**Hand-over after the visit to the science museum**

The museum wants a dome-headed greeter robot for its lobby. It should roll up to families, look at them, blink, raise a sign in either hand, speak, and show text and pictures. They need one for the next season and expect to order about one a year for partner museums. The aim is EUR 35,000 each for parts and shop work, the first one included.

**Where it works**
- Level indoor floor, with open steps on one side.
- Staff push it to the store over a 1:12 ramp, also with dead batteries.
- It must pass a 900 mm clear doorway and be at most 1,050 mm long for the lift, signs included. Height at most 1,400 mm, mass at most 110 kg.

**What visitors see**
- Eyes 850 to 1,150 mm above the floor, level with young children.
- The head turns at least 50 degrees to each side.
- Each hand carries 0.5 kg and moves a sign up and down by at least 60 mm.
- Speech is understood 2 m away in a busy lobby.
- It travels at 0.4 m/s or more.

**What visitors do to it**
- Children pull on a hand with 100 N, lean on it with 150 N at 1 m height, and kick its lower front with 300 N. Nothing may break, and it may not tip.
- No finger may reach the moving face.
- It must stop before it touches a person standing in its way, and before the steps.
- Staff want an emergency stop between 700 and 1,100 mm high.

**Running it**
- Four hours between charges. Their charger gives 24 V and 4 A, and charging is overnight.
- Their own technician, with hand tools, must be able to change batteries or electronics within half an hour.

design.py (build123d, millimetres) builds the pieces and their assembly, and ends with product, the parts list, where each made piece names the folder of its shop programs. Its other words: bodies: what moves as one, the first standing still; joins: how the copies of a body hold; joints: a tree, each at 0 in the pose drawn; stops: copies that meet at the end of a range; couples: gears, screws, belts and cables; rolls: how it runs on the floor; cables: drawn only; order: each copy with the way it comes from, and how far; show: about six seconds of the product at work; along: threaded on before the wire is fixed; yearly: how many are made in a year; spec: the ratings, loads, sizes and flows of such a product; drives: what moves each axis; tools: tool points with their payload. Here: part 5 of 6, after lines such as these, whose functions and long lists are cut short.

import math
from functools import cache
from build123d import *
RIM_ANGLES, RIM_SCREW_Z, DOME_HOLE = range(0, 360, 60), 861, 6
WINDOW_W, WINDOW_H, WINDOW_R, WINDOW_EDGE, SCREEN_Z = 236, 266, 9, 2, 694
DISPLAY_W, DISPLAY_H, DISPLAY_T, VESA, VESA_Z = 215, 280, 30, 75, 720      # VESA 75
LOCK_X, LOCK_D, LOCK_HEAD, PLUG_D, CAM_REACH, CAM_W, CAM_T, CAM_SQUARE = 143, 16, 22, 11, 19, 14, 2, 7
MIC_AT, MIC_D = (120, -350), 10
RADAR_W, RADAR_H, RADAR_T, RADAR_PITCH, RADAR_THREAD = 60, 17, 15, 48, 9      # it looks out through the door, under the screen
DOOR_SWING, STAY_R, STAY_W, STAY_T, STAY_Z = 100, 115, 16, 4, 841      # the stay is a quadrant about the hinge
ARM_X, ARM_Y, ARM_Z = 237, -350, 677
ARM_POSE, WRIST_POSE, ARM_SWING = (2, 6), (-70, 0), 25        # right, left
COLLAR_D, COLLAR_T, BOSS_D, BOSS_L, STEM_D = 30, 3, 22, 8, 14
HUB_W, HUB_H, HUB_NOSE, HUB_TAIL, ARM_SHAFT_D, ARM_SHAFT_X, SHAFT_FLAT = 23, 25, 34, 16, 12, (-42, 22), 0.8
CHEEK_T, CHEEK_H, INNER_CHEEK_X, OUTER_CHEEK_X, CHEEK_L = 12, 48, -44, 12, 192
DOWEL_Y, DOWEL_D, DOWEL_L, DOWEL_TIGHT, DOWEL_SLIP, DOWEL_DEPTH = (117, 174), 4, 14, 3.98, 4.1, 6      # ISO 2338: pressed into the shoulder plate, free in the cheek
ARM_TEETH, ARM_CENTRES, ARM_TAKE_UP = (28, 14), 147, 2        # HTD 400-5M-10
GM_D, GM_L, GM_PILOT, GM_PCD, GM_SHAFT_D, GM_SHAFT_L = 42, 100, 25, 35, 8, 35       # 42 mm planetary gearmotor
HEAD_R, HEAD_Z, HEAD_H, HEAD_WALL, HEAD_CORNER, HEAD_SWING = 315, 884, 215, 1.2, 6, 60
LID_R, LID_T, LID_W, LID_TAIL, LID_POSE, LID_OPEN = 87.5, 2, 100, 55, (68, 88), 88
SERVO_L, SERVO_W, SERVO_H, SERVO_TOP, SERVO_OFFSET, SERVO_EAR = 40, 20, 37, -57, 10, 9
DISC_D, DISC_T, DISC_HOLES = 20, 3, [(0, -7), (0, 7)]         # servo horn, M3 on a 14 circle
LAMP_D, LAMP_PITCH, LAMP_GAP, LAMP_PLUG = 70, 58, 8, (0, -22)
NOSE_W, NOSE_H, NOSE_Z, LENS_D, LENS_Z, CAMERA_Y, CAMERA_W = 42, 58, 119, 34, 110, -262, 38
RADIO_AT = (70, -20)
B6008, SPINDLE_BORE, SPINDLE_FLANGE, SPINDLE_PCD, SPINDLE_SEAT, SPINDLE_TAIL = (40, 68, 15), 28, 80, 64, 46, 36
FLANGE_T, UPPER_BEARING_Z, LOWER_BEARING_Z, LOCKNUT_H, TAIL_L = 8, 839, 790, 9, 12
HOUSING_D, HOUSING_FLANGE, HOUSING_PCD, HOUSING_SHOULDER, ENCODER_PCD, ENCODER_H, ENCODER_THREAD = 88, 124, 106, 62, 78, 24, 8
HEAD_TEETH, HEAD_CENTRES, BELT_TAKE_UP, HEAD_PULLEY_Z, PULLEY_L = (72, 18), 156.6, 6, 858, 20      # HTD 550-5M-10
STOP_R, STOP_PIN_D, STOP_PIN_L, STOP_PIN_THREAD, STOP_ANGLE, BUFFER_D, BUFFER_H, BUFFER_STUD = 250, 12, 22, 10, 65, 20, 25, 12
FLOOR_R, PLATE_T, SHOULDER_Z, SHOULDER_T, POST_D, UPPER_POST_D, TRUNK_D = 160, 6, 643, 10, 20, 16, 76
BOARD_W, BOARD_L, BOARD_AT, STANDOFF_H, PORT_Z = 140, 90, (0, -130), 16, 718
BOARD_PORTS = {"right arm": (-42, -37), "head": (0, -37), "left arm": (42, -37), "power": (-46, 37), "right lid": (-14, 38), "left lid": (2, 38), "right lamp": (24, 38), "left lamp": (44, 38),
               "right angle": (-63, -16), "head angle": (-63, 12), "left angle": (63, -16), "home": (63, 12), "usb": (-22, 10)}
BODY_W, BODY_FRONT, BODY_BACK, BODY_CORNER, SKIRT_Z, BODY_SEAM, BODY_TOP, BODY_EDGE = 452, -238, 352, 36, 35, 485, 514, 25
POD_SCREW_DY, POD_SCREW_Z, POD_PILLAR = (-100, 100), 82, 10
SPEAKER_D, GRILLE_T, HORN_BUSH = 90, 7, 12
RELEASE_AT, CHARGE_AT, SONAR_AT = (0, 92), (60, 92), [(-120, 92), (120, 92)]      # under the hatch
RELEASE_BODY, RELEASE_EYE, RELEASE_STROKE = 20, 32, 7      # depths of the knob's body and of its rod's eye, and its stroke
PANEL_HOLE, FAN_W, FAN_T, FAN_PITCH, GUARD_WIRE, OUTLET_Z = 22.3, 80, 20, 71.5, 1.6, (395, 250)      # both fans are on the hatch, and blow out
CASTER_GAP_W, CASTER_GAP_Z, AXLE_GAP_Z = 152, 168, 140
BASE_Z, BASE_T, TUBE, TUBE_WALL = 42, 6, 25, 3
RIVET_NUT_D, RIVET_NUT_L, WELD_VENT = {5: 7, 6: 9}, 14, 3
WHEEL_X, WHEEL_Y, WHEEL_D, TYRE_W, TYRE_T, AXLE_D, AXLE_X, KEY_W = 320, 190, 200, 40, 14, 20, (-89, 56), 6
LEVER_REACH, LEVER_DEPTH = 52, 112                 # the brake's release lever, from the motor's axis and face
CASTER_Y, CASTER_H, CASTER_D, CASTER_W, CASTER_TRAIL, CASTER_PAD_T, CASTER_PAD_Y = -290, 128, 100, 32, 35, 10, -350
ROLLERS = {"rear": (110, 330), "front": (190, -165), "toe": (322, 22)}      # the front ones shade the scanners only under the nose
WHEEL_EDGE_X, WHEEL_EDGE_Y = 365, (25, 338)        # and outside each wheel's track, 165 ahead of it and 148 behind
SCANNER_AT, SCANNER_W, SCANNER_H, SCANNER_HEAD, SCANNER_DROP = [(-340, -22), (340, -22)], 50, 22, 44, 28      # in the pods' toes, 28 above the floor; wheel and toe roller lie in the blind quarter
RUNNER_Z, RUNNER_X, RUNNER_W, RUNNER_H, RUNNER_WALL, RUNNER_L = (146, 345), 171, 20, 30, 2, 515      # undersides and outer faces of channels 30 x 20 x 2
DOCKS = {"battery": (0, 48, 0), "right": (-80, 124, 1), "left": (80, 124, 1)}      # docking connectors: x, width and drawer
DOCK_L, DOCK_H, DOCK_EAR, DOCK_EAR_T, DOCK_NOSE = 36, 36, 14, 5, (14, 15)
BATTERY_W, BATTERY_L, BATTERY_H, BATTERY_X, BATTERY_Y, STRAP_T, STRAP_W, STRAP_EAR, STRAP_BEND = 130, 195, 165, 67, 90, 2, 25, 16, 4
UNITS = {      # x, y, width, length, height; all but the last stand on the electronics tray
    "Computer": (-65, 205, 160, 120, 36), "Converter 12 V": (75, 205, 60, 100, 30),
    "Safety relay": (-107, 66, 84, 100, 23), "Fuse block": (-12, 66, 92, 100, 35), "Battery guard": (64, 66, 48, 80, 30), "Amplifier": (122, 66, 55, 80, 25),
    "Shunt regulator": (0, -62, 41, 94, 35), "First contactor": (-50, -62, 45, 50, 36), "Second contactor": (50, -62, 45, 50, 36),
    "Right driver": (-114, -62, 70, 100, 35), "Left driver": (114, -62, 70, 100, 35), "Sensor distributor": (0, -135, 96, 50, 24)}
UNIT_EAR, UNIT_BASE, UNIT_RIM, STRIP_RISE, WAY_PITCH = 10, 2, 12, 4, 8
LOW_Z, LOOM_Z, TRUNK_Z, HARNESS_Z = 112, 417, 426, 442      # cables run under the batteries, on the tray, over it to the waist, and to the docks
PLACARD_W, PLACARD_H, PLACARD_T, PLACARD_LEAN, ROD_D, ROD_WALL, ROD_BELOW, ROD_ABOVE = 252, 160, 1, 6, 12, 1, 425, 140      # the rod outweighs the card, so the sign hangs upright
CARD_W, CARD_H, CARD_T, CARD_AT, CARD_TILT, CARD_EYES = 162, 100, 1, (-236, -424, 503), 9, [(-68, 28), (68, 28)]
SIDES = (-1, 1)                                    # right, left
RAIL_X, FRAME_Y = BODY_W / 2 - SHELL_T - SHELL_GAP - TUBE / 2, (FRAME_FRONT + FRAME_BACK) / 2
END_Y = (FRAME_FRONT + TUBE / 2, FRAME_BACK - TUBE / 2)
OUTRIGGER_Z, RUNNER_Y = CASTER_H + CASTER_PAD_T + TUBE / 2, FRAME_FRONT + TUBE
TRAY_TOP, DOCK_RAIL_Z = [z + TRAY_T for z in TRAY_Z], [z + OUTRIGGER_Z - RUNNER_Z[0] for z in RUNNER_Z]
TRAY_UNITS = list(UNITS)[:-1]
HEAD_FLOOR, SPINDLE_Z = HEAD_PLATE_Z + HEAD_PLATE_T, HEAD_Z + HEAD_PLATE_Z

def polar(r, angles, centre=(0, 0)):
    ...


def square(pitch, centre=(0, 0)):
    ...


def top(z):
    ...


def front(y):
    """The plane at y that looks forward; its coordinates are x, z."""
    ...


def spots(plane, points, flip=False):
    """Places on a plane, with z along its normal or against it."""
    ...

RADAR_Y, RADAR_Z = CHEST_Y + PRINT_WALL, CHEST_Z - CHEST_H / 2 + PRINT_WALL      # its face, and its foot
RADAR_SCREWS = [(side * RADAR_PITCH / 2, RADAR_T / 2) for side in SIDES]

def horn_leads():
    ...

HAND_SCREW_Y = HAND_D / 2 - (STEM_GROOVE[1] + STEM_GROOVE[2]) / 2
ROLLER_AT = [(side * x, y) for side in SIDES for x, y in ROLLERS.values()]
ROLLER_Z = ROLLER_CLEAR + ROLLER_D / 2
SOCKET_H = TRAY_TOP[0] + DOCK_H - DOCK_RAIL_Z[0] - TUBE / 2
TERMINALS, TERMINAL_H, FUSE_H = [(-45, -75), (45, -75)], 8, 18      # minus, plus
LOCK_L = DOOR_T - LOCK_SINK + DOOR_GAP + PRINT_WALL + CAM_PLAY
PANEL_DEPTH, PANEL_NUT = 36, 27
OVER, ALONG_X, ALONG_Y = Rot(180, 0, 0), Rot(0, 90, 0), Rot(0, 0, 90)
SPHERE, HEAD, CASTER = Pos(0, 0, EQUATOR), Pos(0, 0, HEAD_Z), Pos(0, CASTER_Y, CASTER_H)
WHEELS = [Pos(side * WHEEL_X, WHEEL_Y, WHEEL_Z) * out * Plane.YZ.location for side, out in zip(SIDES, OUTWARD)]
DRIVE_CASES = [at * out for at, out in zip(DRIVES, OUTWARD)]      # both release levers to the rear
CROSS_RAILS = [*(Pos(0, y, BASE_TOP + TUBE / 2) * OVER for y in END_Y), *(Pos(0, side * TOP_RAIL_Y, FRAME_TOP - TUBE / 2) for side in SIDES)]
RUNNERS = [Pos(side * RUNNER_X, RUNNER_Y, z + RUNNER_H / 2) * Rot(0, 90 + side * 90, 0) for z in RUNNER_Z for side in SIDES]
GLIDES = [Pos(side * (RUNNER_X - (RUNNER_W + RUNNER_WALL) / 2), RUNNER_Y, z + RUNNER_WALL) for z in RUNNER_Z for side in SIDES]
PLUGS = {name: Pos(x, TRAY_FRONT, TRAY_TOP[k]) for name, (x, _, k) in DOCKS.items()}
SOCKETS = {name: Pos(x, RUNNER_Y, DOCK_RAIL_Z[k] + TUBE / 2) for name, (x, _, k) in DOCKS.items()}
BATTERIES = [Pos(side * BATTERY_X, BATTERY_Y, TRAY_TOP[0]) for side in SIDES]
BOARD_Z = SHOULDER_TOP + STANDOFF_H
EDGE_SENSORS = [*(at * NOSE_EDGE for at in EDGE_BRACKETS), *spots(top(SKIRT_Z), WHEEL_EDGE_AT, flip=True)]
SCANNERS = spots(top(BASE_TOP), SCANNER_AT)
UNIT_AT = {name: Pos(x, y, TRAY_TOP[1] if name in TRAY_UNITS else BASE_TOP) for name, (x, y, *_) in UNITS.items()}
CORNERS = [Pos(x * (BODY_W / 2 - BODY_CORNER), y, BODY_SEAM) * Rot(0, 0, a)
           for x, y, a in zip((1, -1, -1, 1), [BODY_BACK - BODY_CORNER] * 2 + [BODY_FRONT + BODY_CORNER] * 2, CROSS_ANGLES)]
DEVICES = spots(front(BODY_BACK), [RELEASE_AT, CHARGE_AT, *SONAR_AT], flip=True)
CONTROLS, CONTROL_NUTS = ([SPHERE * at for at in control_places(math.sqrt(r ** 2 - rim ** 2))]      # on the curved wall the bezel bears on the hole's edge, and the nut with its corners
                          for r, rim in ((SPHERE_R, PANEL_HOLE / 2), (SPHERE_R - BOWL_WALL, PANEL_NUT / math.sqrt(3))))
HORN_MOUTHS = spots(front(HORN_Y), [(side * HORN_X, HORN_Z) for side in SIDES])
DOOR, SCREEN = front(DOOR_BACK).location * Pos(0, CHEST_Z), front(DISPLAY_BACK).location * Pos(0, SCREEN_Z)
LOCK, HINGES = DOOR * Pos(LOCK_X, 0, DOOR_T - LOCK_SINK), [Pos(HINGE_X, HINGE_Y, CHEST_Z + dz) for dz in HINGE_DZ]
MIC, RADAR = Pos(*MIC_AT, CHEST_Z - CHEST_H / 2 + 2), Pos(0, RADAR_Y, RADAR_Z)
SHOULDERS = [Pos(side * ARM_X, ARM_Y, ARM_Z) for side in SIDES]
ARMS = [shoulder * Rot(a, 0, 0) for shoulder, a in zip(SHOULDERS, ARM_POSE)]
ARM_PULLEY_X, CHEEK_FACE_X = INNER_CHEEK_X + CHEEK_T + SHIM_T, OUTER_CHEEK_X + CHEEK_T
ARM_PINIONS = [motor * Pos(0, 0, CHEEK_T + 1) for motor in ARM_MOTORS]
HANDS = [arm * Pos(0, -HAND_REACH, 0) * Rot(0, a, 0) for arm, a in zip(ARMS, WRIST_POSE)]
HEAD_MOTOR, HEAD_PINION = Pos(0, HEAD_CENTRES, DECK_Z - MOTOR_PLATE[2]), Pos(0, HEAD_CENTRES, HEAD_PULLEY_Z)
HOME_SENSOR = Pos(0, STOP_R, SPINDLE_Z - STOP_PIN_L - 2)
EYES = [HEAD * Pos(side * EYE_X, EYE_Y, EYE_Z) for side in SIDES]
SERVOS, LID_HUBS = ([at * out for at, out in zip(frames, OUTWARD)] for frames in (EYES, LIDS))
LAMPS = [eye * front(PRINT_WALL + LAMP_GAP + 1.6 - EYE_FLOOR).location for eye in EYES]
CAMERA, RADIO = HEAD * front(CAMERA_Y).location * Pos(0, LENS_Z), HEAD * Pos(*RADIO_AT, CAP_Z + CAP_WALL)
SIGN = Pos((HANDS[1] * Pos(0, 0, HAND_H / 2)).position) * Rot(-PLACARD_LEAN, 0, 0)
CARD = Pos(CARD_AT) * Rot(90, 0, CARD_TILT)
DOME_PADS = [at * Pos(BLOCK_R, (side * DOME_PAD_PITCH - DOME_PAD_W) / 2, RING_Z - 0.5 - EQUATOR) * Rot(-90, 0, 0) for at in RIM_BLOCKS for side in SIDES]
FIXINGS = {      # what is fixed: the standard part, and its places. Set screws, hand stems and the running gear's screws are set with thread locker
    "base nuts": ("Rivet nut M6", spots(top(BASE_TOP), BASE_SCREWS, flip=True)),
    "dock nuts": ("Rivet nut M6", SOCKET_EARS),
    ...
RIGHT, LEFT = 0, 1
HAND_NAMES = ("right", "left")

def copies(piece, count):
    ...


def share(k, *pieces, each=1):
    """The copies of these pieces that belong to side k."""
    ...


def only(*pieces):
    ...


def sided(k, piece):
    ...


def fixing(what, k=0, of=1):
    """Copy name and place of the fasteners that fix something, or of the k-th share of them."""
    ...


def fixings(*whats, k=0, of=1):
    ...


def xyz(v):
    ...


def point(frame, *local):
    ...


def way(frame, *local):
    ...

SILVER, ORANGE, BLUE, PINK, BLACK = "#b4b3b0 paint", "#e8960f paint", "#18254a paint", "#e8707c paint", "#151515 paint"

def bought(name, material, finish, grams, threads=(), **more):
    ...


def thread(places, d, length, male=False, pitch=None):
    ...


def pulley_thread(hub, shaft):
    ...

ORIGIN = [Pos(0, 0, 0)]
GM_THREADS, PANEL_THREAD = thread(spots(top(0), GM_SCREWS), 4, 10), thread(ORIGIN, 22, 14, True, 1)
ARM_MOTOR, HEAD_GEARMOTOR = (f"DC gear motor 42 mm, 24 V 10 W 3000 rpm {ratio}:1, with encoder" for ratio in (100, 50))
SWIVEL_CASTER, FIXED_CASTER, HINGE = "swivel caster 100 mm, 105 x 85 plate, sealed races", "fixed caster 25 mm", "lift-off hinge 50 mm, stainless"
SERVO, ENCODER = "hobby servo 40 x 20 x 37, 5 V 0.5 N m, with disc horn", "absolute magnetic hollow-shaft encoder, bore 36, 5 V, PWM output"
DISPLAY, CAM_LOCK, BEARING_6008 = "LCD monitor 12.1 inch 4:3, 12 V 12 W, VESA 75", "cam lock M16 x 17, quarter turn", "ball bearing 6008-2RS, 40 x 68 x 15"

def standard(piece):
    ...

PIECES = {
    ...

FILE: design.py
    "Dock plug": bought("floating blind-mate docking plug with modules for 40 A, 16 A, signals, USB and video", "PC", "grey plastic", 160),
    "Dock socket": bought("blind-mate docking socket with modules for 40 A, 16 A, signals, USB and video", "PC", "grey plastic", 140),
    "Glide tape": bought("self-adhesive nylon drawer tape 16 x 0.5", "PA6", "white plastic", 5),
    "Rivet nut M6": bought("rivet nut M6, knurled, flush head, for 3 mm walls", "steel", "zinc steel", 3.5, thread([Pos(0, 0, -5)], 6, RIVET_NUT_L - 5)),
    "Rivet nut M5": bought("rivet nut M5, knurled, 2.5 mm spacer head, for 3 mm walls", "steel", "zinc steel", 4, thread([Pos(0, 0, -5)], 5, RIVET_NUT_L - 5)),
    "Shoulder screw M6x6": bought("low-head shoulder screw M6 x 6, shoulder 9 x 3.5", "stainless steel", "stainless steel", 7, thread(ORIGIN, 6, 6, True)),
    "Large washer M4": bought("washer ISO 7093, 4.3 x 12 x 1", "stainless steel", "stainless steel", 0.8),
    "Panel nut M16": bought("panel nut M16 x 1", "brass", "chrome", 3, thread([OVER], LOCK_D, 3, pitch=1)),
    "Head stop buffer": bought("rubber buffer 20 x 25, M6 stud", "rubber", "black rubber", 16, thread(ORIGIN, 6, BUFFER_STUD, True)),
    "Computer": bought("passively cooled computer 12 V 25 W with USB, RS-485, audio, 24 V inputs and fused 12 V outputs for fans and sensors", "aluminium", "#3c3f44 paint", 900),
    "Converter 12 V": bought("DC-DC converter 24 V to 12 V 8 A", "aluminium", "aluminium", 260),
    "Amplifier": bought("audio amplifier 12 V 2 x 5 W", "aluminium", BLACK, 110),
    "Safety relay": bought("configurable two-channel safety relay 24 V, 20 inputs, six safe outputs 2 A, two force-guided contacts 6 A, manual or automatic reset for each output",
                           "PA6", "#e6c619 plastic", 260),
    "Shunt regulator": bought("shunt regulator for motor drivers, clamps at 30 V, 100 W resistor", "aluminium", "aluminium", 190),
    "Contactor": bought("contactor 24 V 40 A with mirror contact, coil 24 V 2 W", "PA6", "black plastic", 130),
    "Fuse block": bought("fuse block 60 A with two banks of four blade fuses and negative bus", "PA6", "black plastic", 220),
    "Battery guard": bought("low-voltage disconnect 24 V 20 A, off at 21 V, with remote input", "PA6", "blue plastic", 100),
    "Wheel driver": bought("brushless motor driver 24 V 10 A, rated to 60 V, with two-channel safe torque off, standstill output and RS-485", "aluminium", "#3c3f44 paint", 230),
    "Fan": bought("fan 80 x 20, 12 V 1.5 W", "PBT", "black plastic", 65),
    "Fan guard": bought("wire finger guard 80 x 80", "steel", "chrome", 16),
    "Speaker": bought("loudspeaker 90 mm, 8 ohm 5 W", "steel", "black plastic", 230),
    "Stop button": bought("emergency stop button 22 mm, two NC contacts 24 V 3 A", "PA6", "red plastic", 45, PANEL_THREAD),
    "Reset button": bought("push button 22 mm, 24 V 3 A", "PA6", "blue plastic", 25, PANEL_THREAD),
    "Key switch": bought("key switch 22 mm, 24 V 10 A", "zinc", "chrome", 60, PANEL_THREAD),
    "Brake release knob": bought(f"pull knob 22 mm, stroke {RELEASE_STROKE} mm, that locks by a quarter turn, with a swivel eye on its rod and an NC contact 24 V", "PA6", "#e6c619 plastic", 70, PANEL_THREAD),
    "Charge socket": bought("charging socket 22 mm, 24 V 5 A, with drive-inhibit pin", "zinc", "black plastic", 30, PANEL_THREAD),
    "Ultrasonic sensor": bought("ultrasonic sensor 22 mm, 12 V, 2 m", "PBT", "black plastic", 25, PANEL_THREAD),
    "Panel nut M22": bought("panel nut M22 x 1", "PA6", "black plastic", 2, thread([OVER], 22, 5, pitch=1)),
    "Sensor nut M12": bought("lock nut M12 x 1 for barrel sensors", "brass", "chrome", 4, thread([OVER], 12, 4, pitch=1)),
    "Pillar M5x10": bought("hexagon pillar M5 x 10, male and female", "steel", "zinc steel", 5, thread(ORIGIN, 5, 6, True) + thread([Pos(0, 0, POD_PILLAR)], 5, 7)),
    "Pillar M3x16": bought("hexagon pillar M3 x 16, male and female", "brass", "brass", 3, thread(ORIGIN, 3, 6, True) + thread([Pos(0, 0, STANDOFF_H)], 3, 7)),
    "Radar sensor": bought("radar sensor 60 GHz, 24 V 2 W, 120 x 100 degrees, 3 m, with outputs for a warning field and a stop field", "PC", "black plastic", 30,
                           thread(spots(top(0), RADAR_SCREWS, flip=True), 3, RADAR_THREAD)),
    "Microphone": bought("electret microphone 10 mm", "aluminium", "aluminium", 1),
    "Display": bought(DISPLAY, "steel", BLACK, 1500, thread(spots(top(0), square(VESA, (0, VESA_Z - SCREEN_Z)), flip=True), 4, 8)),
    "Display glass": bought(DISPLAY, "glass", "#5a6494 plastic", 230),
    "Hinge pin leaf": bought(HINGE, "stainless steel", "stainless steel", 14),
    "Hinge socket leaf": bought(HINGE, "stainless steel", "stainless steel", 13),
    "Lock body": bought(CAM_LOCK, "zinc", "chrome", 18, thread(ORIGIN, LOCK_D, LOCK_L - 0.2, True, 1)),
    "Lock plug": bought(CAM_LOCK, "zinc", "chrome", 14, thread(spots(top(-LOCK_L - CAM_T), [(0, 0)], flip=True), 4, 10)),
    "Arm motor": bought(ARM_MOTOR, "steel", "steel", 520, GM_THREADS),
    "Arm motor shaft": bought(ARM_MOTOR, "steel", "steel", 18),
    "Head motor": bought(HEAD_GEARMOTOR, "steel", "steel", 480, GM_THREADS),
    "Head motor shaft": bought(HEAD_GEARMOTOR, "steel", "steel", 18),
    "Clutch pulley": bought("timing pulley HTD 5M 14 teeth with friction slip clutch 1.5 N m, bore 8", "steel", "steel", 90, pulley_thread(28, GM_SHAFT_D)),
    "Arm pulley": bought("timing pulley HTD 5M 28 teeth, bore 12", "aluminium", "aluminium", 50, pulley_thread(26, ARM_SHAFT_D)),
    "Head pinion": bought("timing pulley HTD 5M 18 teeth, bore 8", "aluminium", "aluminium", 26, pulley_thread(22, GM_SHAFT_D)),
    "Head pulley": bought("timing pulley HTD 5M 72 teeth, bore 46, four holes on 64", "aluminium", "aluminium", 330),
    "Arm belt": bought("timing belt HTD 400-5M-10", "rubber", "black rubber", 14),
    "Head belt": bought("timing belt HTD 550-5M-10", "rubber", "black rubber", 19),
    "Arm bearing outer ring": {"bought": "BEARING 6001"},
    "Arm bearing inner ring": {"bought": "BEARING 6001"},
    "Head bearing outer ring": bought(BEARING_6008, "steel", "steel", 125),
    "Head bearing inner ring": bought(BEARING_6008, "steel", "steel", 70),
    "Shim": bought("shim ring DIN 988, 12 x 17 x 0.5", "steel", "steel", 0.5),
    "Sensor magnet": {"bought": "MAGNET 6x3"},     # magnetised across its diameter
    "Angle sensor": bought("touchless Hall angle sensor 28 mm, 5 V", "PBT", "black plastic", 15),
    "Locknut": bought("locknut KM8, M40 x 1.5, self-locking", "steel", "blackened steel", 85, thread(ORIGIN, B6008[0], LOCKNUT_H, pitch=1.5)),
    "Head encoder": bought(ENCODER, "aluminium", BLACK, 150),
    "Head encoder ring": bought(ENCODER, "aluminium", "steel", 55),
    "Lid servo": bought(SERVO, "ABS", "black plastic", 41),
    "Lid servo output": bought(SERVO, "aluminium", "aluminium", 4, thread(spots(top(-LID_W / 2 - SERVO_TOP), DISC_HOLES), 3, DISC_T)),
    "Camera": bought("USB camera 1280 x 720, 5 V 1 W, with lens", "aluminium", "#1b1b1d paint", 110, thread(spots(front(-CAMERA_W / 2), [(0, -28)]), 4, 6)),
    "Grommet": bought("rubber push-in grommet for a 12 mm hole", "rubber", "black rubber", 0.6),
    "Radio receiver": bought("USB radio receiver 2.4 GHz, 5 V", "ABS", "black plastic", 12),
    **{screw: {**standard(screw), "finish": "stainless steel"} for screw in ("Button screw M3x10", "Button screw M4x16")},
}
PIECES.update({piece: standard(piece) for piece, _ in FIXINGS.values() if piece not in PIECES})


# ======================================================================= bodies, joins and joints
def side_bodies(k):
    name = HAND_NAMES[k]
    return {
        f"{name} wheel": [*share(k, "Axle", "Wheel key", "Coupling key", "Wheel centre", "Tyre", "Coupling", "Drive motor shaft"),
                          *share(k, "Flange bearing inner ring", "Circlip", each=2), *fixings("flange collars", "couplings", k=k, of=2)],
        **{f"{name} {where} roller": [roller] for where, roller in zip(ROLLERS, share(k, "Roller", each=len(ROLLERS)))},
        f"{name} arm": [*share(k, "Arm shaft", "Sensor magnet", "Arm pulley", "Arm hub", "Arm ball", "Ball pad", "Hand stem"),
                        *share(k, "Arm bearing inner ring", "Shim", each=2), *fixings("arm pulleys", "arm hubs", k=k, of=2)],
        f"{name} arm pinion": [*share(k, "Arm motor shaft", "Clutch pulley"), *fixing("arm pinions", k, 2)],
        f"{name} hand": [*share(k, "Hand ring"), *fixing("hands", k, 2)],
        f"{name} eyelid": [sided(k, "eyelid"), *share(k, "Lid servo output"), *fixing("lids", k, 2)]}


BODIES = {
    "base": [], **side_bodies(RIGHT), **side_bodies(LEFT),
    "caster fork": only("Caster fork"), "caster wheel": only("Caster wheel"),
    "head": [*only("Spindle", "Bearing spacer", "Locknut", "Head encoder ring", "Head pulley", "Head plate", "Stop pin", "Right eye socket", "Left eye socket", "Nose hood", "Camera",
                   "Mouth strip", "Head shell", "Grommet", "Cap post", "Cap", "Cap pane", "Radio receiver"),
             *share(0, "Head bearing inner ring", "Head post", "Eye white", "Pupil", "Lamp board", "Lid servo", "Head lug", each=2),
             *fixings("head pulley", "head plate", "stop pin", "head posts", "face", "lamps", "servos", "camera", "head studs", "lug inserts", "cap inserts", "cap", "cap pane")],
    "head pinion": [*only("Head motor shaft", "Head pinion"), *fixing("head pinion")],
    "door": [*only("Door", "Door stay", "Lock body", "Name strip", "Speech card"), *copies("Hinge socket leaf", 2), *fixings("door hinges", "lock", "door stay")],
    "lock": [*only("Lock plug", "Lock cam"), *fixings("cam washer", "cam")],
    "placard": only("Placard", "Placard rod"), "name card": only("Name card")}


def joined(how, firsts, seconds):
    """Each of firsts to its own one of seconds, or all to the only one."""
    return [[a, seconds[k * len(seconds) // len(firsts)], how] for k, a in enumerate(firsts)]


CROSS = copies("Cross rail", len(CROSS_RAILS))
LOWER_CROSS, TOP_CROSS, RUNNER_COPIES = CROSS[:2], CROSS[2:], copies("Runner", len(RUNNERS))


def side_joins(k):
    posts, socket, rail = share(k, "Frame post", each=2), [sided(k, "eye socket")], share(k, "Lower rail")
    rail_nuts = [name for name, at in fixing("base nuts").items() if abs(at.position.X - SIDES[k] * RAIL_X) < 1]
    end_nuts = [name for name, at in fixing("base nuts").items() if abs(at.position.Y - END_Y[k]) < 1]
    return [
        *joined("weld", posts + LOWER_CROSS, rail), *joined("weld", posts + TOP_CROSS, share(k, "Upper rail")),      # TIG, with 5356 filler
        *joined("weld", only("Caster rail", "Dock rail"), posts[:1]), *joined("weld", ["Battery rail-1", *share(k, "Runner stub")], posts[1:]),
        *joined("weld", only("Caster rail", "Battery rail"), [RUNNER_COPIES[k]]), *joined("weld", ["Dock rail-1", *share(k, "Runner stub")], [RUNNER_COPIES[2 + k]]),
        *joined("crimp", rail_nuts, rail), *joined("crimp", end_nuts, LOWER_CROSS[k:k + 1]),
        *joined("crimp", fixings("top plate nuts", k=k, of=2), TOP_CROSS), *joined("crimp", fixings("shell nuts", k=k, of=2), rail + posts[1:]),
        [*share(k, "Battery"), "Battery tray-1", "rests"],      # and its strap presses it down through a pad that is squeezed by a third
        [*share(k, "Strap pad", "Battery strap"), "glue"], [*share(k, "Battery chock"), "Battery tray-1", "glue"], [*share(k, "Pod arch"), sided(k, "pod"), "glue"],
        *joined("glue", [sided(k, "side panel"), *share(k, "Side rib", each=2)], only("Body shell")), ["Tongue-1", sided(k, "front cheek"), "glue"],
        *joined("glue", share(k, "Speaker", "Speaker ring"), only("Speaker housing")), [*share(k, "Speaker grille", "Speaker"), "glue"],
        [sided(k, "fairing"), "Bowl-1", "glue"], [*share(k, "Felt ring"), sided(k, "fairing"), "glue"], [*share(k, "Ball pad", "Arm ball"), "glue"],
        *joined("press", share(k, "Arm bearing outer ring", each=2), share(k, "Inner arm cheek", "Outer arm cheek")),
        *joined("press", share(k, "Arm bearing inner ring", each=2), share(k, "Arm shaft")), [*share(k, "Sensor magnet", "Arm shaft"), "glue"],
        *joined("glue", share(k, "Eye white"), socket), [*share(k, "Pupil", "Eye white"), "glue"]]


RIM_BLOCK_COPIES = copies("Rim block", len(RIM_ANGLES))
JOINS = [
    *side_joins(RIGHT), *side_joins(LEFT),
    *joined("weld", only("Outrigger", "Caster pad"), only("Caster rail")), ["Caster pad-1", "Outrigger-1", "weld"],
    *joined("crimp", fixings("dock nuts"), only("Caster rail", "Dock rail", "Dock rail")), *joined("crimp", fixings("drawer nuts"), [*only("Battery rail") * 2, *copies("Runner stub", 2)]),
    *joined("glue", copies("Glide tape", len(GLIDES)), RUNNER_COPIES), *joined("press", fixings("strap studs"), only("Battery tray")),      # self-clinching
    *joined("glue", [*only("Body top", "Front panel"), *copies("Corner key", len(CORNERS))], only("Body shell")),
    *joined("press", fixings("hatch nuts"), only("Body shell")), *joined("press", fixings("fan studs"), only("Hatch")),      # self-clinching
    *joined("glue", ["Chest-1", *RIM_BLOCK_COPIES], only("Bowl")), *joined("glue", only("Rim bridge", "Microphone"), only("Chest")),
    *joined("press", fixings("arm dowels"), only("Shoulder plate")), ["Screen gasket-1", "Screen bezel-1", "glue"], ["Dome gasket-1", "Dome-1", "glue"], *joined("glue", copies("Dome pad", len(DOME_PADS)), RIM_BLOCK_COPIES),
    *(["Dome seat-1", name, "glue"] for name in [*only("Bowl", "Rim bridge"), *RIM_BLOCK_COPIES]),
    *(["Deck ring-1", name, "rests"] for name in RIM_BLOCK_COPIES),      # the dome keeps it centred, and it lifts off to bare the deck's screws
    *joined("press", fixings("deck inserts"), RIM_BLOCK_COPIES), *joined("press", fixings("dome inserts"), RIM_BLOCK_COPIES),      # knurled and set hot
    *joined("press", fixings("lug inserts"), copies("Head lug", 2)), *joined("press", fixings("cap inserts"), only("Cap")),       # knurled and set hot
    ["Head bearing outer ring-1", "Spindle housing-1", "glue"], ["Head bearing outer ring-2", "Spindle housing-1", "press"],      # the glue is retaining compound
    ["Head bearing inner ring-1", "Spindle-1", "press"], ["Head encoder ring-1", "Spindle-1", "glue"], ["Radio receiver-1", "Cap-1", "glue"], ["Grommet-1", "Head shell-1", "snap"],
    *joined("glue", only("Name strip", "Speech card"), only("Door")), ["Placard-1", "Placard rod-1", "glue"]]      # double-sided tape

X, Y, Z = [1, 0, 0], [0, 1, 0], [0, 0, 1]


def hinge(name, on, moves, frame, axis, **more):
    return {"name": name, "type": "hinge", "on": on, "moves": moves, "at": point(frame, 0, 0, 0), "axis": axis, **more}


def side_joints(k):
    name, arm, lid = HAND_NAMES[k], ARM_POSE[k], LID_POSE[k]
    return [
        hinge(f"{name} wheel", "base", f"{name} wheel", WHEELS[k], X),
        *(hinge(f"{name} {where} roller", "base", f"{name} {where} roller", Pos(SIDES[k] * x, y, ROLLER_Z), X) for where, (x, y) in ROLLERS.items()),
        hinge(f"{name} arm", "base", f"{name} arm", SHOULDERS[k], X, range=[-ARM_SWING - arm, ARM_SWING - arm]),
        hinge(f"{name} arm motor", "base", f"{name} arm pinion", ARM_PINIONS[k], X),      # the gearhead's output with its clutch, which is drawn as one
        hinge(f"{name} wrist", f"{name} arm", f"{name} hand", HANDS[k] * Pos(0, HAND_SCREW_Y, 0), way(ARMS[k], 0, 1, 0), holds_by=[fixings("hands", k=k, of=2)[0], *share(k, "Hand stem")]),
        hinge(f"{name} eyelid", "head", f"{name} eyelid", SERVOS[k] * Pos(SERVO_TOP, 0, 0), X, range=[lid - LID_OPEN, lid])]


CORD_AT = ARMS[RIGHT] * Pos(0, CARD_AT[1] - ARM_Y, 0)
JOINTS = [
    hinge("caster swivel", "base", "caster fork", CASTER, Z),
    hinge("caster wheel", "caster fork", "caster wheel", Pos(0, CASTER_Y + CASTER_TRAIL, CASTER_D / 2), X),
    hinge("head", "base", "head", Pos(0, 0, UPPER_BEARING_Z), Z, range=[-HEAD_SWING, HEAD_SWING]),
    hinge("head motor", "base", "head pinion", HEAD_PINION, Z),
    *side_joints(RIGHT), *side_joints(LEFT),
    hinge("door", "base", "door", HINGES[0], [0, 0, -1], range=[0, DOOR_SWING], after={"lock": 90, "name card.lean": 65}, holds_by="hand"),
    hinge("lock", "door", "lock", LOCK, Y, holds_by=only("Lock plug", "Lock body")),      # stops inside the lock end it at a quarter turn
    {"name": "name card", "type": "ball", "on": "right arm", "moves": "name card", "at": point(CORD_AT, 0, 0, 0), "axis": Z, "slack": True},      # it hangs by a cord
    # The placard stands loose in the ring and also rocks there; while it is carried, the arm rises 16 degrees above level at most
    {"name": "placard", "type": "slide", "on": "left arm", "moves": "placard", "at": point(SIGN, 0, 0, 0), "axis": way(SIGN, 0, 0, 1), "range": [0, ROD_BELOW + 40], "loose": True}]
COUPLES = [{"follows": "head motor", "drive": "head", "between": only("Head pinion", "Head pulley"), "belt": "Head belt-1"},
           *({"follows": f"{name} arm motor", "drive": f"{name} arm", "between": share(k, "Clutch pulley", "Arm pulley"), "belt": f"Arm belt-{k + 1}"} for k, name in enumerate(HAND_NAMES))]
DRIVE_LIST = [
    {"joint": "head", "by": only("Head motor", "Head motor shaft"), "rated": 2, "peak": 4, "speed": 60},
    *(drive for k, name in enumerate(HAND_NAMES) for drive in (
        {"joint": f"{name} wheel", "by": share(k, "Drive motor", "Drive motor shaft"), "rated": 7, "peak": 12, "speed": 258, "brake": True},      # its driver is limited to 0.45 m/s
        {"joint": f"{name} arm", "by": share(k, "Arm motor", "Arm motor shaft"), "rated": 3, "peak": 3, "speed": 45},      # the clutch slips at 3 N m
        {"joint": f"{name} eyelid", "by": share(k, "Lid servo", "Lid servo output"), "rated": 0.2, "peak": 0.5, "speed": 200}))]


# ======================================================================= cables
def cable(d, finish, *corners, on=lambda q: "base"):
    """Straight runs between corners, joined by bends of a little over three diameters' radius."""
    q = [Vector(c) for c in corners]
    ways = [(b - a).normalized() for a, b in zip(q, q[1:])]
    through = [(q[0], ways[0])]
    for corner, u, v in zip(q[1:], ways, ways[1:]):
        lead = 3.3 * d * math.tan(math.radians(u.get_angle(v)) / 2)
        through += [(corner - u * lead, u), (corner + v * lead, v)]
    return {"d": d, "finish": finish, "through": [[on(at), xyz(at), xyz(heading)] for at, heading in [*through, (q[-1], ways[-1])]]}


def rise(frame, *local, to):
    """From a terminal straight up to a level."""
    at = point(frame, *local)
    return [at, (*at[:2], to)]


def lead(name, k):
    """From way k of a unit's terminal strip up to the level of its loom. Its outputs are the strip at its front end."""
    unit = name.removesuffix(" outputs")
    (*_, length, h), end = UNITS[unit], 1 if unit == name else -1
    return rise(UNIT_AT[unit], k * WAY_PITCH, end * (length / 2 - 10), h + STRIP_RISE, to=LOOM_Z if unit in TRAY_UNITS else LOW_Z)


def link(d, finish, a, i, b, j):
    return cable(d, finish, *lead(a, i), *lead(b, j)[::-1])


def plug(name, k, z=LOOM_Z):
    """A docking connector's ways count outward."""
    return rise(PLUGS[name], math.copysign(1, DOCKS[name][0]) * k * WAY_PITCH, DOCK_L / 2, DOCK_H + STRIP_RISE, to=z)


def socket(name, k, z):
    return rise(SOCKETS[name], math.copysign(1, DOCKS[name][0]) * k * WAY_PITCH, -TUBE / 2, SOCKET_H + STRIP_RISE, to=z)


def to_dock(d, finish, unit, i, dock, k):
    return cable(d, finish, *lead(unit, i), *plug(dock, k)[::-1])


def docked(d, finish, unit, i, dock, k, z, *rest):
    """A circuit that leaves the tray: from a unit to a way of a plug, and from that way of the socket up to z and on."""
    return [to_dock(d, finish, unit, i, dock, k), cable(d, finish, *socket(dock, k, z), *rest)]


def riser(side, n, z=LOW_Z):
    """From the docks down lane n, between the runners and the frame's side."""
    x, y = side * (RUNNER_X + 7 + 11 * (n % 2)), RUNNER_Y + 9 + 11 * (n // 2)
    return [HARNESS_Z, (x, y, HARNESS_Z), (x, y, z)]


def aft(x, device, dx=0):
    """Between the drive motors, to a device under the hatch."""
    return [(x, WHEEL_Y - 100, LOW_Z), (x, WHEEL_Y + 76, LOW_Z), *behind(device, dx, 0, PANEL_DEPTH + 32, PANEL_DEPTH)]


def trunk(k, z, r=24):
    """From the docks over the tray's loom, and up through the waist."""
    (at,) = polar(r, [45 * k])
    return [TRUNK_Z, (*at, TRUNK_Z), (*at, z)]


def port(name, z=PORT_Z):
    x, y = BOARD_PORTS[name]
    return [(BOARD_AT[0] + x, BOARD_AT[1] + y, height) for height in (BOARD_Z + 1.6, z)]


def behind(frame, x, y, *depths):
    return [point(frame, x, y, -depth) for depth in depths]


def to_head(d, k, start, z, *rest):
    """Up through the spindle; the free length below and in it takes the head's twist."""
    (at,) = polar(7, [60 * k])
    return cable(d, GREY, *start, (*at, start[-1][2]), (*at, HEAD_Z + z), *rest, on=lambda q: "head" if q.Z > SPINDLE_Z else "base")


def to_control(n):
    x, y, _ = point(CONTROLS[n], 0, 0, 0)
    return [(0.7 * x, 0.56 * y, 600), *behind(CONTROLS[n], 0, 0, PANEL_DEPTH + 30, PANEL_DEPTH)]


def pole(k, plus, dx, dy, dz=TERMINAL_H / 2):
    """Beside a battery's terminal: the leads leave it level, to pass under the electronics."""
    x, y = TERMINALS[plus]
    return point(BATTERIES[k], x + dx, y + dy, BATTERY_H + dz)


RED, DARK, GREY, YELLOW = "red rubber", "black rubber", "grey rubber", "yellow rubber"
FAN_LEAD_X, FAN_LEAD_Y, FUSE_LEAD, RELAY_OUT = 32, BODY_BACK - FAN_T / 2, TERMINAL_H + FUSE_H / 2, "Safety relay outputs"
RELEASE_LEAD = [(-50, END_Y[1], LOW_Z), *((x, BODY_BACK + 3 - RELEASE_BODY, RELEASE_AT[1]) for x in (-50, -9.5))]


def sensor_cables(k):
    side, hub = SIDES[k], "Sensor distributor"
    nose, (ahead, astern), gap, lane = EDGE_SENSORS[k], EDGE_SENSORS[2 + 2 * k:4 + 2 * k], side * (BODY_W / 2 + 14), side * (CASTER_GAP_W / 2 - 12)
    over, past_leg = LOW_Z - SKIRT_Z, gap + side * 12      # the rear lead lies along the cradle, out of the way of the pod arch's leg
    return [
        cable(4, GREY, *lead(hub, 5 * side), (lane, -218, LOW_Z), (lane, -218, OUTRIGGER_Z), (lane, -240, OUTRIGGER_Z), *behind(nose, 0, 0, 78, 52)),
        cable(4, GREY, *lead(hub, 4 * side), (side * 160, 77, LOW_Z), (gap + side * 8, 77, LOW_Z), (gap + side * 8, 12, LOW_Z), *rise(SCANNERS[k], 0, 18, SCANNER_H, to=LOW_Z - 20)[::-1]),
        cable(4, GREY, *lead(hub, 3 * side), (side * 150, 85, LOW_Z), (gap, 85, LOW_Z), (gap, WHEEL_EDGE_Y[0], LOW_Z), *behind(ahead, 0, 0, over, 52)),
        cable(4, GREY, *lead(hub, 2 * side), (side * 33, 262, LOW_Z), (past_leg, 262, LOW_Z), (past_leg, WHEEL_EDGE_Y[1], LOW_Z), *behind(astern, 0, 0, over, 52))]


def side_cables(k):
    side, name, driver = SIDES[k], HAND_NAMES[k], f"{HAND_NAMES[k].title()} driver"
    motor, brake, encoder = ([point(DRIVE_CASES[k], -r - dy, 0, z) for dy in (45, 0)] for r, z in ((38, -69), (35, -108), (28, -134)))
    arm_motor, sensor = point(SHOULDERS[k], side * (INNER_CHEEK_X - GM_L + 7), ARM_CENTRES, 16), point(SHOULDERS[k], side * (CHEEK_FACE_X + 8), 11, 8)
    return [
        link(7, RED, "Fuse block", k - 1, driver, -3), link(4, GREY, "Computer", k - 8, driver, -1),
        link(5, YELLOW, RELAY_OUT, k + 1, ("First contactor", "Second contactor")[k], -side), link(4, YELLOW, RELAY_OUT, k - 2, driver, -2),      # coil; safe torque off
        *docked(8, DARK, driver, 1, name, 6, *riser(side, 0), (side * (RUNNER_X + 7), 20, LOW_Z), *motor),
        *docked(5, GREY, driver, 3, name, 5, *riser(side, 1), *encoder),
        *docked(4, YELLOW, RELAY_OUT, k - 4, name, 7, *riser(side, 7), *brake),
        *docked(4, GREY, "Computer", k - 4, name, 2, *riser(side, 4), *aft(side * 27, DEVICES[2 + k])),
        *docked(4, GREY, "Amplifier", 2 * side, name, -3, horn_leads()[k][1], *behind(HORN_MOUTHS[k], 0, -10, GRILLE_T + 39)),
        *sensor_cables(k),
        cable(5, DARK, *port(f"{name} arm"), (*arm_motor[:2], PORT_Z), arm_motor),
        cable(4, GREY, *port(f"{name} angle"), (side * 220, -130, PORT_Z), (sensor[0] - side * 14, -190, sensor[2] + 15), (sensor[0], -270, sensor[2]), sensor),
        to_head(4, 4 + k, port(f"{name} lid"), 50, *(point(SERVOS[k], SERVO_TOP - SERVO_H - dx, 0, -22) for dx in (30, 0))),
        to_head(4, 3 - 3 * k, port(f"{name} lamp"), 35, point(EYES[k], 0, 40, -60), *behind(LAMPS[k], *LAMP_PLUG, 45, 0))]


def battery_cables():
    """The link between the batteries, and each pole through both drawers' connectors to the fuse block."""
    plus, minus, level = [pole(LEFT, 1, 0, -dy, FUSE_LEAD) for dy in (10, 50)], [pole(RIGHT, 0, 0, -dy) for dy in (7, 50)], DOCK_RAIL_Z[0] + 75
    cables = [cable(6, RED, pole(RIGHT, 1, 7, 0), pole(LEFT, 0, -7, 0))]
    for n, (finish, start, k) in enumerate(((RED, plus, 1), (DARK, minus, -1))):
        cables += [cable(6, finish, *start, *plug("battery", k, start[0][2])[::-1]),
                   *docked(6, finish, "Fuse block", n - 5, "right", 4 - n, *riser(-1, 2 + n, level), *socket("battery", k, level)[::-1])]
    return cables


def release_wire():
    """Steel rope from one brake lever through the knob's eye to the other, with a swaged nipple behind each lever. It needs no sheath: the knob's 7 mm draw
    the levers 8 toward each other, and 20 N on each lever are 55 N on the knob."""
    right, left = ([point(at, LEVER_REACH, 0, z) for z in (4 - LEVER_DEPTH, -LEVER_DEPTH - 3)] for at in DRIVE_CASES)
    return cable(1.5, "steel", *right, point(DEVICES[0], 0, 0, 1.5 - RELEASE_EYE), *left[::-1])


def card_cord():
    """Knotted behind the card's eyes, and hung over the right stem."""
    ends = [[point(CARD, x, y, z) for z in (-3, 12)] for x, y in CARD_EYES]
    return cable(3, "#7a1420 rubber", *ends[0], *(point(CORD_AT, side * STEM_D / 2, 0, STEM_D / 2 + 2) for side in SIDES), *ends[1][::-1], on=lambda q: "right arm" if q.Z > ARM_Z - 20 else "name card")

# Every circuit that leaves a drawer passes a docking connector, so a drawer slides out with no lead to undo. Only the fans' leads, which have
# slack for the hatch, are unplugged by hand. The small plugs and the ties are not drawn
# Rails. 24 V: two batteries in series and a 30 A fuse on the plus pole. Single cores of 6 mm2 (6 across, 40 A) run to the fuse block's first bank,
# and from there through both contactors in series to its second bank. Every other cable is sheathed, and bears more than its fuse lets through.
#   First bank. Charge socket, 5 A fuse, 2 x 1 mm2 (6 across, 10 A).
#     Control rail, 7.5 A fuse, 2 x 1 mm2, through the battery guard, which the key switches and which itself cuts off at 21 V: safety relay, contactor coils
#     and radar 0.4 A, both brakes 0.8 A, 12 V converter 2.5 A, and the sensor distributor, which gives 24 V through its 1 A fuse to six edge sensors and two scanners.
#     Motion board, 5 A fuse, 2 x 1 mm2, through the safety relay's two contacts, and 3 A on the board. It shares no rail with the wheel drivers once they
#     are cut off; a suppressor diode holds its own rail to 35 V when an arm is swung by hand. Head and arm motors (0.6 A, limited to 0.8 A) and their encoders by 5 mm cables.
#     5 V, 2 A, from the board's converter: lid servos 1.6 A at stall, lamp boards 0.15 A; behind a diode its controller and the angle sensors,
#     which USB keeps alive after a stop.
#   Second bank, for the wheels alone. Each wheel driver, 10 A fuse, 2 x 1.5 mm2 (7 across, 16 A); from it the motor (3.8 A, peak 7 A) by 4 x 1 mm2 (8 across),
#     and the encoder by a screened cable of its own. Shunt regulator, 10 A fuse, 2 x 1.5 mm2: it holds the bank at 30 V when the robot is pushed faster than 0.8 m/s.
#   12 V, limited to 8 A, 2 x 1 mm2: computer 2.1 A, display 1 A, amplifier 1 A; two fans, 0.25 A, and the ultrasonic sensors on the computer's fused outputs.
# Stops. Each brake hangs on an output of the safety relay, by its own 2 x 0.5 mm2 (4 across) with a Zener clamp, so no motor can hold it off; two more outputs
# work the drivers' safe torque off. Without power the brakes are on; the knob under the hatch pulls both off by a wire.
#   Protective stop: a stop field of a scanner or of the radar takes the wheels' torque off and applies the brakes. Head, arms, eyes, screen and voice go on,
#     and the wheels are free again 2 s after the field has cleared. While the drivers report standstill, a visitor in the field only keeps the robot from starting.
#   Wheel lock: an edge sensor that loses the floor, the charge socket's inhibit pin or the release knob also drops both contactors, whose mirror contacts
#     the relay watches, until the reset button is pressed.
#   Emergency stop: the stop button does all that, and also opens the motion board's supply.
#   From 0.45 m/s the 94 kg stand within 115 mm: 45 in the 0.1 s that sensor, relay and brake take, and 68 under 2 x 7 N m. The stop fields reach to y = -820,
#     330 ahead of the hands, and 150 beyond the sphere's sides; the edge sensors lead caster and wheels by 155 and 165. Backward, and over the first 500 mm of every start forward, the robot creeps at 0.2 m/s, and stands within 35 mm. The show at the end rolls its 400 mm in 1.5 s, for which the robot itself takes 2 s.
#     The scanners see feet and legs; the radar sees what stands or hangs at the height of hands and sphere: a table's edge, a barrier's belt, a child leaning in.
#   Motion board inputs: arm angle sensors, head encoder, home sensor. Computer inputs: the relay's state and the warning fields, for which it slows
#     and halts; the wheel motors' currents, whose rise by 40 N of push it takes for a collision, and backs off; rear ultrasonic sensors, camera, microphone, radio.
CABLES = [
    *battery_cables(),
    link(6, RED, "Fuse block", -3, "First contactor", 0), link(6, RED, "First contactor", -1, "Second contactor", 1), link(6, RED, "Second contactor", 0, "Fuse block", -2),
    link(6, RED, "Fuse block", 4, "Battery guard", 2), link(6, RED, "Battery guard", 1, "Converter 12 V", 3), link(6, RED, "Battery guard", 0, "Safety relay", 4),
    link(7, RED, "Fuse block", 1, "Shunt regulator", 0), link(6, RED, "Fuse block", 3, RELAY_OUT, 4),
    link(6, RED, "Converter 12 V", 2, "Computer", 9), link(6, RED, "Converter 12 V", 1, "Amplifier", 0),
    link(4, GREY, "Computer", -6, "Amplifier", 1), link(5, GREY, "Computer", -5, "Safety relay", -4),
    *docked(6, RED, "Fuse block", 2, "left", 4, *riser(1, 2), *aft(20, DEVICES[1], 4)),
    *docked(4, YELLOW, "Safety relay", -1, "left", 3, *riser(1, 3), *aft(12, DEVICES[1], -4)),      # the charger's inhibit pin
    *docked(4, YELLOW, "Safety relay", -2, "right", 1, *riser(-1, 5), *aft(-20, DEVICES[0])[:2], *RELEASE_LEAD),      # the brake release knob's contact
    *docked(6, RED, "Battery guard", -2, "left", 1, *riser(1, 5), *lead("Sensor distributor", 0)[::-1]),
    *docked(6, YELLOW, "Safety relay", -3, "left", 0, *riser(1, 6), *lead("Sensor distributor", 1)[::-1]),
    *docked(5, YELLOW, "Safety relay", 1, "left", -2, *trunk(2, 600), *to_control(0)),
    *docked(4, YELLOW, "Safety relay", 0, "left", -4, *trunk(3, 600), *to_control(1)),
    *docked(4, RED, "Battery guard", -1, "left", -5, *trunk(1, 600), *to_control(2)),
    *docked(4, YELLOW, "Safety relay", 2, "left", -6, *trunk(5.5, 600), (0, RADAR_Y + 55, 600), *(point(RADAR, 0, y, RADAR_H / 2) for y in (55, RADAR_T))),
    cable(4, DARK, *lead("Computer", 3), *((x, FAN_LEAD_Y, LOOM_Z) for x in (-80, -FAN_W / 2))),
    cable(4, DARK, *lead("Computer", 6), *((x, FAN_LEAD_Y, z) for x, z in ((-120, LOOM_Z), (-120, 315), (FAN_LEAD_X, 315), (FAN_LEAD_X, OUTLET_Z[1] + FAN_W / 2)))),
    *docked(6, RED, RELAY_OUT, 3, "left", -1, *trunk(4, PORT_Z), *port("power")[::-1]),
    *docked(4, DARK, "Computer", -2, "right", 0, *trunk(6, PORT_Z), *port("usb")[::-1]),
    *docked(6, DARK, "Computer", 2, "right", -5, *trunk(5, 615), *behind(SCREEN, -17, 615 - SCREEN_Z, 0)),
    *docked(6, RED, "Converter 12 V", 0, "right", -6, *trunk(7, 615), *behind(SCREEN, 17, 615 - SCREEN_Z, 0)),
    *docked(4, GREY, "Computer", -1, "right", -1, *trunk(0, 600), (MIC_AT[0], -60, 634), (*MIC_AT, 634), point(MIC, 0, 0, 5)),
    to_dock(4, GREY, "Computer", 0, "right", -2), to_head(4, 2, socket("right", -2, TRUNK_Z), LENS_Z, *behind(CAMERA, 0, 0, CAMERA_W + 60, CAMERA_W)),
    to_dock(4, GREY, "Computer", 1, "right", -4),
    to_head(4, 1, socket("right", -4, TRUNK_Z), 130, (0, 0, HEAD_Z + 170), (0, 0, HEAD_Z + 282), (*RADIO_AT, HEAD_Z + 282), point(RADIO, 0, 0, 9)),
    cable(5, DARK, *port("head"), (45, 0, PORT_Z), (0, HEAD_CENTRES, PORT_Z), point(HEAD_MOTOR, 0, 0, -GM_L)),
    cable(4, GREY, *port("head angle"), *((0, -HOUSING_D / 2 - dy, LOWER_BEARING_Z - ENCODER_H / 2) for dy in (30, 0))),
    cable(4, GREY, *port("home"), (63, 200, PORT_Z), *behind(HOME_SENSOR, 0, 0, 120, 52)),
    *side_cables(RIGHT), *side_cables(LEFT), release_wire(), card_cord()]


# ======================================================================= order of assembly
def put(names, *moves, **more):
    """moves: the way from its place outward."""
    step = {"put": [names] if isinstance(names, str) else list(names), **more}
    if len(moves) == 1:
        return {**step, "from": xyz(Vector(moves[0]).normalized()), "travel": round(Vector(moves[0]).length)}
    return {**step, "path": [xyz(move) for move in moves]} if moves else step


def group(name, steps, *moves, **more):
    return [{"group": name, "steps": steps}, put("@" + name, *moves, **more)]


def fit(what, k=0, of=1, travel=25, then=()):
    """Fasteners go in along their own axes, those that point one way in one step; then."""
    steps = {}
    for name, at in fixing(what, k, of).items():
        steps.setdefault(tuple(way(at, 0, 0, travel)), []).append(name)
    return [put(names, move, *then) for move, names in steps.items()]


def up(z):
    return 0, 0, z


def back(y):
    return 0, y, 0


def out(k, x):
    return SIDES[k] * x, 0, 0


def frame_steps():
    return [put(copies("Lower rail", 2)), put(LOWER_CROSS, up(40)), put(copies("Frame post", 4), up(40)), put(only("Caster rail", "Battery rail"), up(340)),
            put(RUNNER_COPIES[:2], up(320)), put(["Dock rail-1", *copies("Runner stub", 2)], up(130)), put(RUNNER_COPIES[2:], up(120)),
            put(copies("Upper rail", 2), up(40)), put(TOP_CROSS, up(40)), put("Outrigger-1", back(-40)), put("Caster pad-1", back(-40)),
            *fit("base nuts"), *fit("dock nuts", then=[back(-80)]), *fit("drawer nuts", then=[back(80)]), *fit("top plate nuts"), *fit("shell nuts"),
            put(copies("Glide tape", len(GLIDES)), up(5), back(540)), put(["Battery socket-1", *copies("Dock socket", 2)], up(10), back(-200)), *fit("sockets", then=[up(20), back(-200)])]


def wheel_steps(k):
    inner, outer = ([f"Flange bearing housing-{2 * k + n}", f"Flange bearing inner ring-{2 * k + n}"] for n in (1, 2))
    name, clips = HAND_NAMES[k], share(k, "Circlip", each=2)
    wheel = [put(share(k, "Axle")), put(clips[0], out(k, -80)), put(share(k, "Wheel key"), up(20)), put(share(k, "Wheel centre", "Tyre"), out(k, 90)), put(clips[1], out(k, 50)),
             put(inner, out(k, -80)), put(outer, out(k, 50)), put(share(k, "Coupling key"), up(20)), put(share(k, "Coupling"), out(k, -40))]
    motor = [put(share(k, "Drive mount")), put(share(k, "Drive motor", "Drive motor shaft"), out(k, -60)), *fit("drive motors", k, 2)]
    return [*group(f"{name} wheel", wheel, up(150), out(k, 250)), *fit("flange nuts", k, 2, 2, [up(160)]), *fit("flanges", k, 2, 32, [up(160)]),      # a spanner holds the nuts
            *fit("flange collars", k, 2, 25, [up(160)]), *group(f"{name} drive", motor, out(k, -34), up(2), back(-WHEEL_Y), out(k, -50), up(450)),
            *fit("couplings", k, 2, 25, [up(160)])]


def edge_steps(k):
    steps = [put(share(k, "Edge bracket")), put(share(k, "Edge sensor"), way(EDGE_SENSORS[k], 0, 0, 30)), *fit("nose edge sensors", k, 2, 40)]
    return [*group(f"{HAND_NAMES[k]} nose sensor", steps, up(-60)), *fit("edge brackets", k, 2)]


def chassis_steps():
    return [
        put("Base plate-1"), put([*copies("Laser scanner", 2), "Sensor distributor-1"], up(60)), *fit("scanners"), *fit("distributor"),
        *group("frame", frame_steps(), up(80)), *fit("base"),
        *edge_steps(RIGHT), *edge_steps(LEFT), put(copies("Edge sensor", len(EDGE_SENSORS))[2:], up(-60)), *fit("wheel edge sensors", travel=45),
        put(copies("Wheel cradle", 2), up(100)), *fit("cradles"), *wheel_steps(RIGHT), *wheel_steps(LEFT), *fit("drive mounts"),
        *fit("pod pillars"), put(only("Caster plate", "Caster fork", "Caster wheel"), up(-40)), *fit("caster"),
        *(put(share(n, "Roller fork", "Roller"), up(-40)) for n in range(len(ROLLER_AT))), *fit("rollers"),
        *group("waist", [put("Top plate-1"), put("Waist spacer-1", up(60)), *fit("waist below")], up(60)), *fit("top plate")]


def hatch_steps():
    """Batteries and electronics go in last, on their drawers, the way that they are changed."""
    straps = [step for k in (RIGHT, LEFT) for step in group(f"{HAND_NAMES[k]} strap", [put(share(k, "Battery strap")), put(share(k, "Strap pad"), up(-190))], up(190))]
    batteries = [put("Battery tray-1"), put(fixing("strap studs"), up(-30)), put([*copies("Battery chock", 2), "Battery plug-1"], up(50)), *fit("battery plug"),
                 put(copies("Battery", 2), up(60)), *straps, *fit("straps", travel=190), put("Battery fuse-1", up(20))]
    units = [*only(*TRAY_UNITS[:7]), *share(0, "Contactor", "Wheel driver", "Dock plug", each=2)]
    electronics = [put("Electronics tray-1"), put(units, up(60)), *fit("units"), *fit("dock plugs")]
    hatch = [put("Hatch-1"), put(fixing("fan studs"), back(40)), put(copies("Fan", 2), back(-40)), put(copies("Fan guard", 2), back(-40)), *fit("fans")]
    return [*group("batteries", batteries, back(570)), *group("electronics", electronics, back(570)), *fit("drawers", travel=22, then=[back(90)]),
            put(fixing("drawer stop nuts"), back(60)), *fit("drawer stops", travel=12, then=[back(60)]), *group("hatch", hatch, back(60)), *fit("hatch")]


def cover_steps():
    """The nose goes on after the shell, so that it also comes off alone: its screws are reached through the hatch."""
    speakers = [put("Speaker housing-1"), *(put(copies(piece, 2), back(-60)) for piece in ("Speaker", "Speaker grille", "Speaker ring"))]
    shell = [put("Body shell-1"), *fit("hatch nuts"), put("Front panel-1", back(-40)), *group("speakers", speakers, back(-40)), *fit("horns"),
             put([*only("Brake release knob", "Charge socket"), *copies("Ultrasonic sensor", 2)], back(50)), *fit("devices", travel=45),
             put(copies("Corner key", len(CORNERS)), up(30)), *(put([sided(k, "side panel"), *share(k, "Side rib", each=2)], out(k, 40)) for k in (RIGHT, LEFT))]
    nose = [put("Tongue-1"), *(put(sided(k, "front cheek"), out(k, 40)) for k in (RIGHT, LEFT))]
    pods = [step for k in (RIGHT, LEFT) for step in group(f"{HAND_NAMES[k]} pod", [put(sided(k, "pod")), put(share(k, "Pod arch"), out(k, -30))], out(k, 15), up(80), out(k, 190))]
    return [*group("shell", shell, up(500)), *fit("shell"), *fit("skirt"), *group("front cover", nose, back(-200)), *fit("front cheeks"), put("Body top-1", up(60)), *pods, *fit("pods")]


def arm_steps(k):
    """The drive is set on its dowels and bolted down before ball and fairing go on. With ring and stem off, it comes out again the same way, and leaves the ball in the fairing."""
    inner, outer = ([f"Arm bearing outer ring-{2 * k + n}", f"Arm bearing inner ring-{2 * k + n}"] for n in (1, 2))
    name, shims, ahead = HAND_NAMES[k], share(k, "Shim", each=2), way(ARMS[k], 0, -80, 0)
    shaft = [put(share(k, "Arm shaft")), put(share(k, "Sensor magnet"), out(k, 20)), put(share(k, "Arm hub"), out(k, 50)), put(share(k, "Arm pulley"), out(k, -50)),
             *fit("arm hubs", k, 2), *fit("arm pulleys", k, 2), put(shims[0], out(k, -20)), put(shims[1], out(k, 20))]
    steps = [
        put(share(k, "Inner arm cheek")), put(inner, out(k, 20)), put(share(k, "Arm motor", "Arm motor shaft"), out(k, -50)), *fit("arm motors", k, 2),
        put(share(k, "Clutch pulley"), out(k, 40)), *fit("arm pinions", k, 2), *group(f"{name} arm shaft", shaft, out(k, 40)), put(share(k, "Arm belt"), in_place="wound"),
        put(share(k, "Cheek spacer", each=2), out(k, 40)), *group(f"{name} outer cheek", [put(share(k, "Outer arm cheek")), put(outer, out(k, -20))], out(k, 30)),
        *fit("outer cheeks", k, 2, 70), put(share(k, "Angle sensor"), out(k, 20)), *fit("angle sensors", k, 2)]
    fairing = [put(sided(k, "fairing")), put(share(k, "Felt ring"), back(260))]
    ball = [put(share(k, "Arm ball")), put(share(k, "Ball pad"), way(ARMS[k], 0, 60, 0))]
    return [*group(f"{name} arm", steps, up(DOWEL_L - SHOULDER_T + 1), back(235), up(260)), *fit("arm drives", k, 2, 60), *group(f"{name} ball", ball, ahead),
            put(share(k, "Hand stem"), ahead), *group(f"{name} fairing", fairing, back(-340)), put(share(k, "Hand ring"), ahead), *fit("hands", k, 2)]
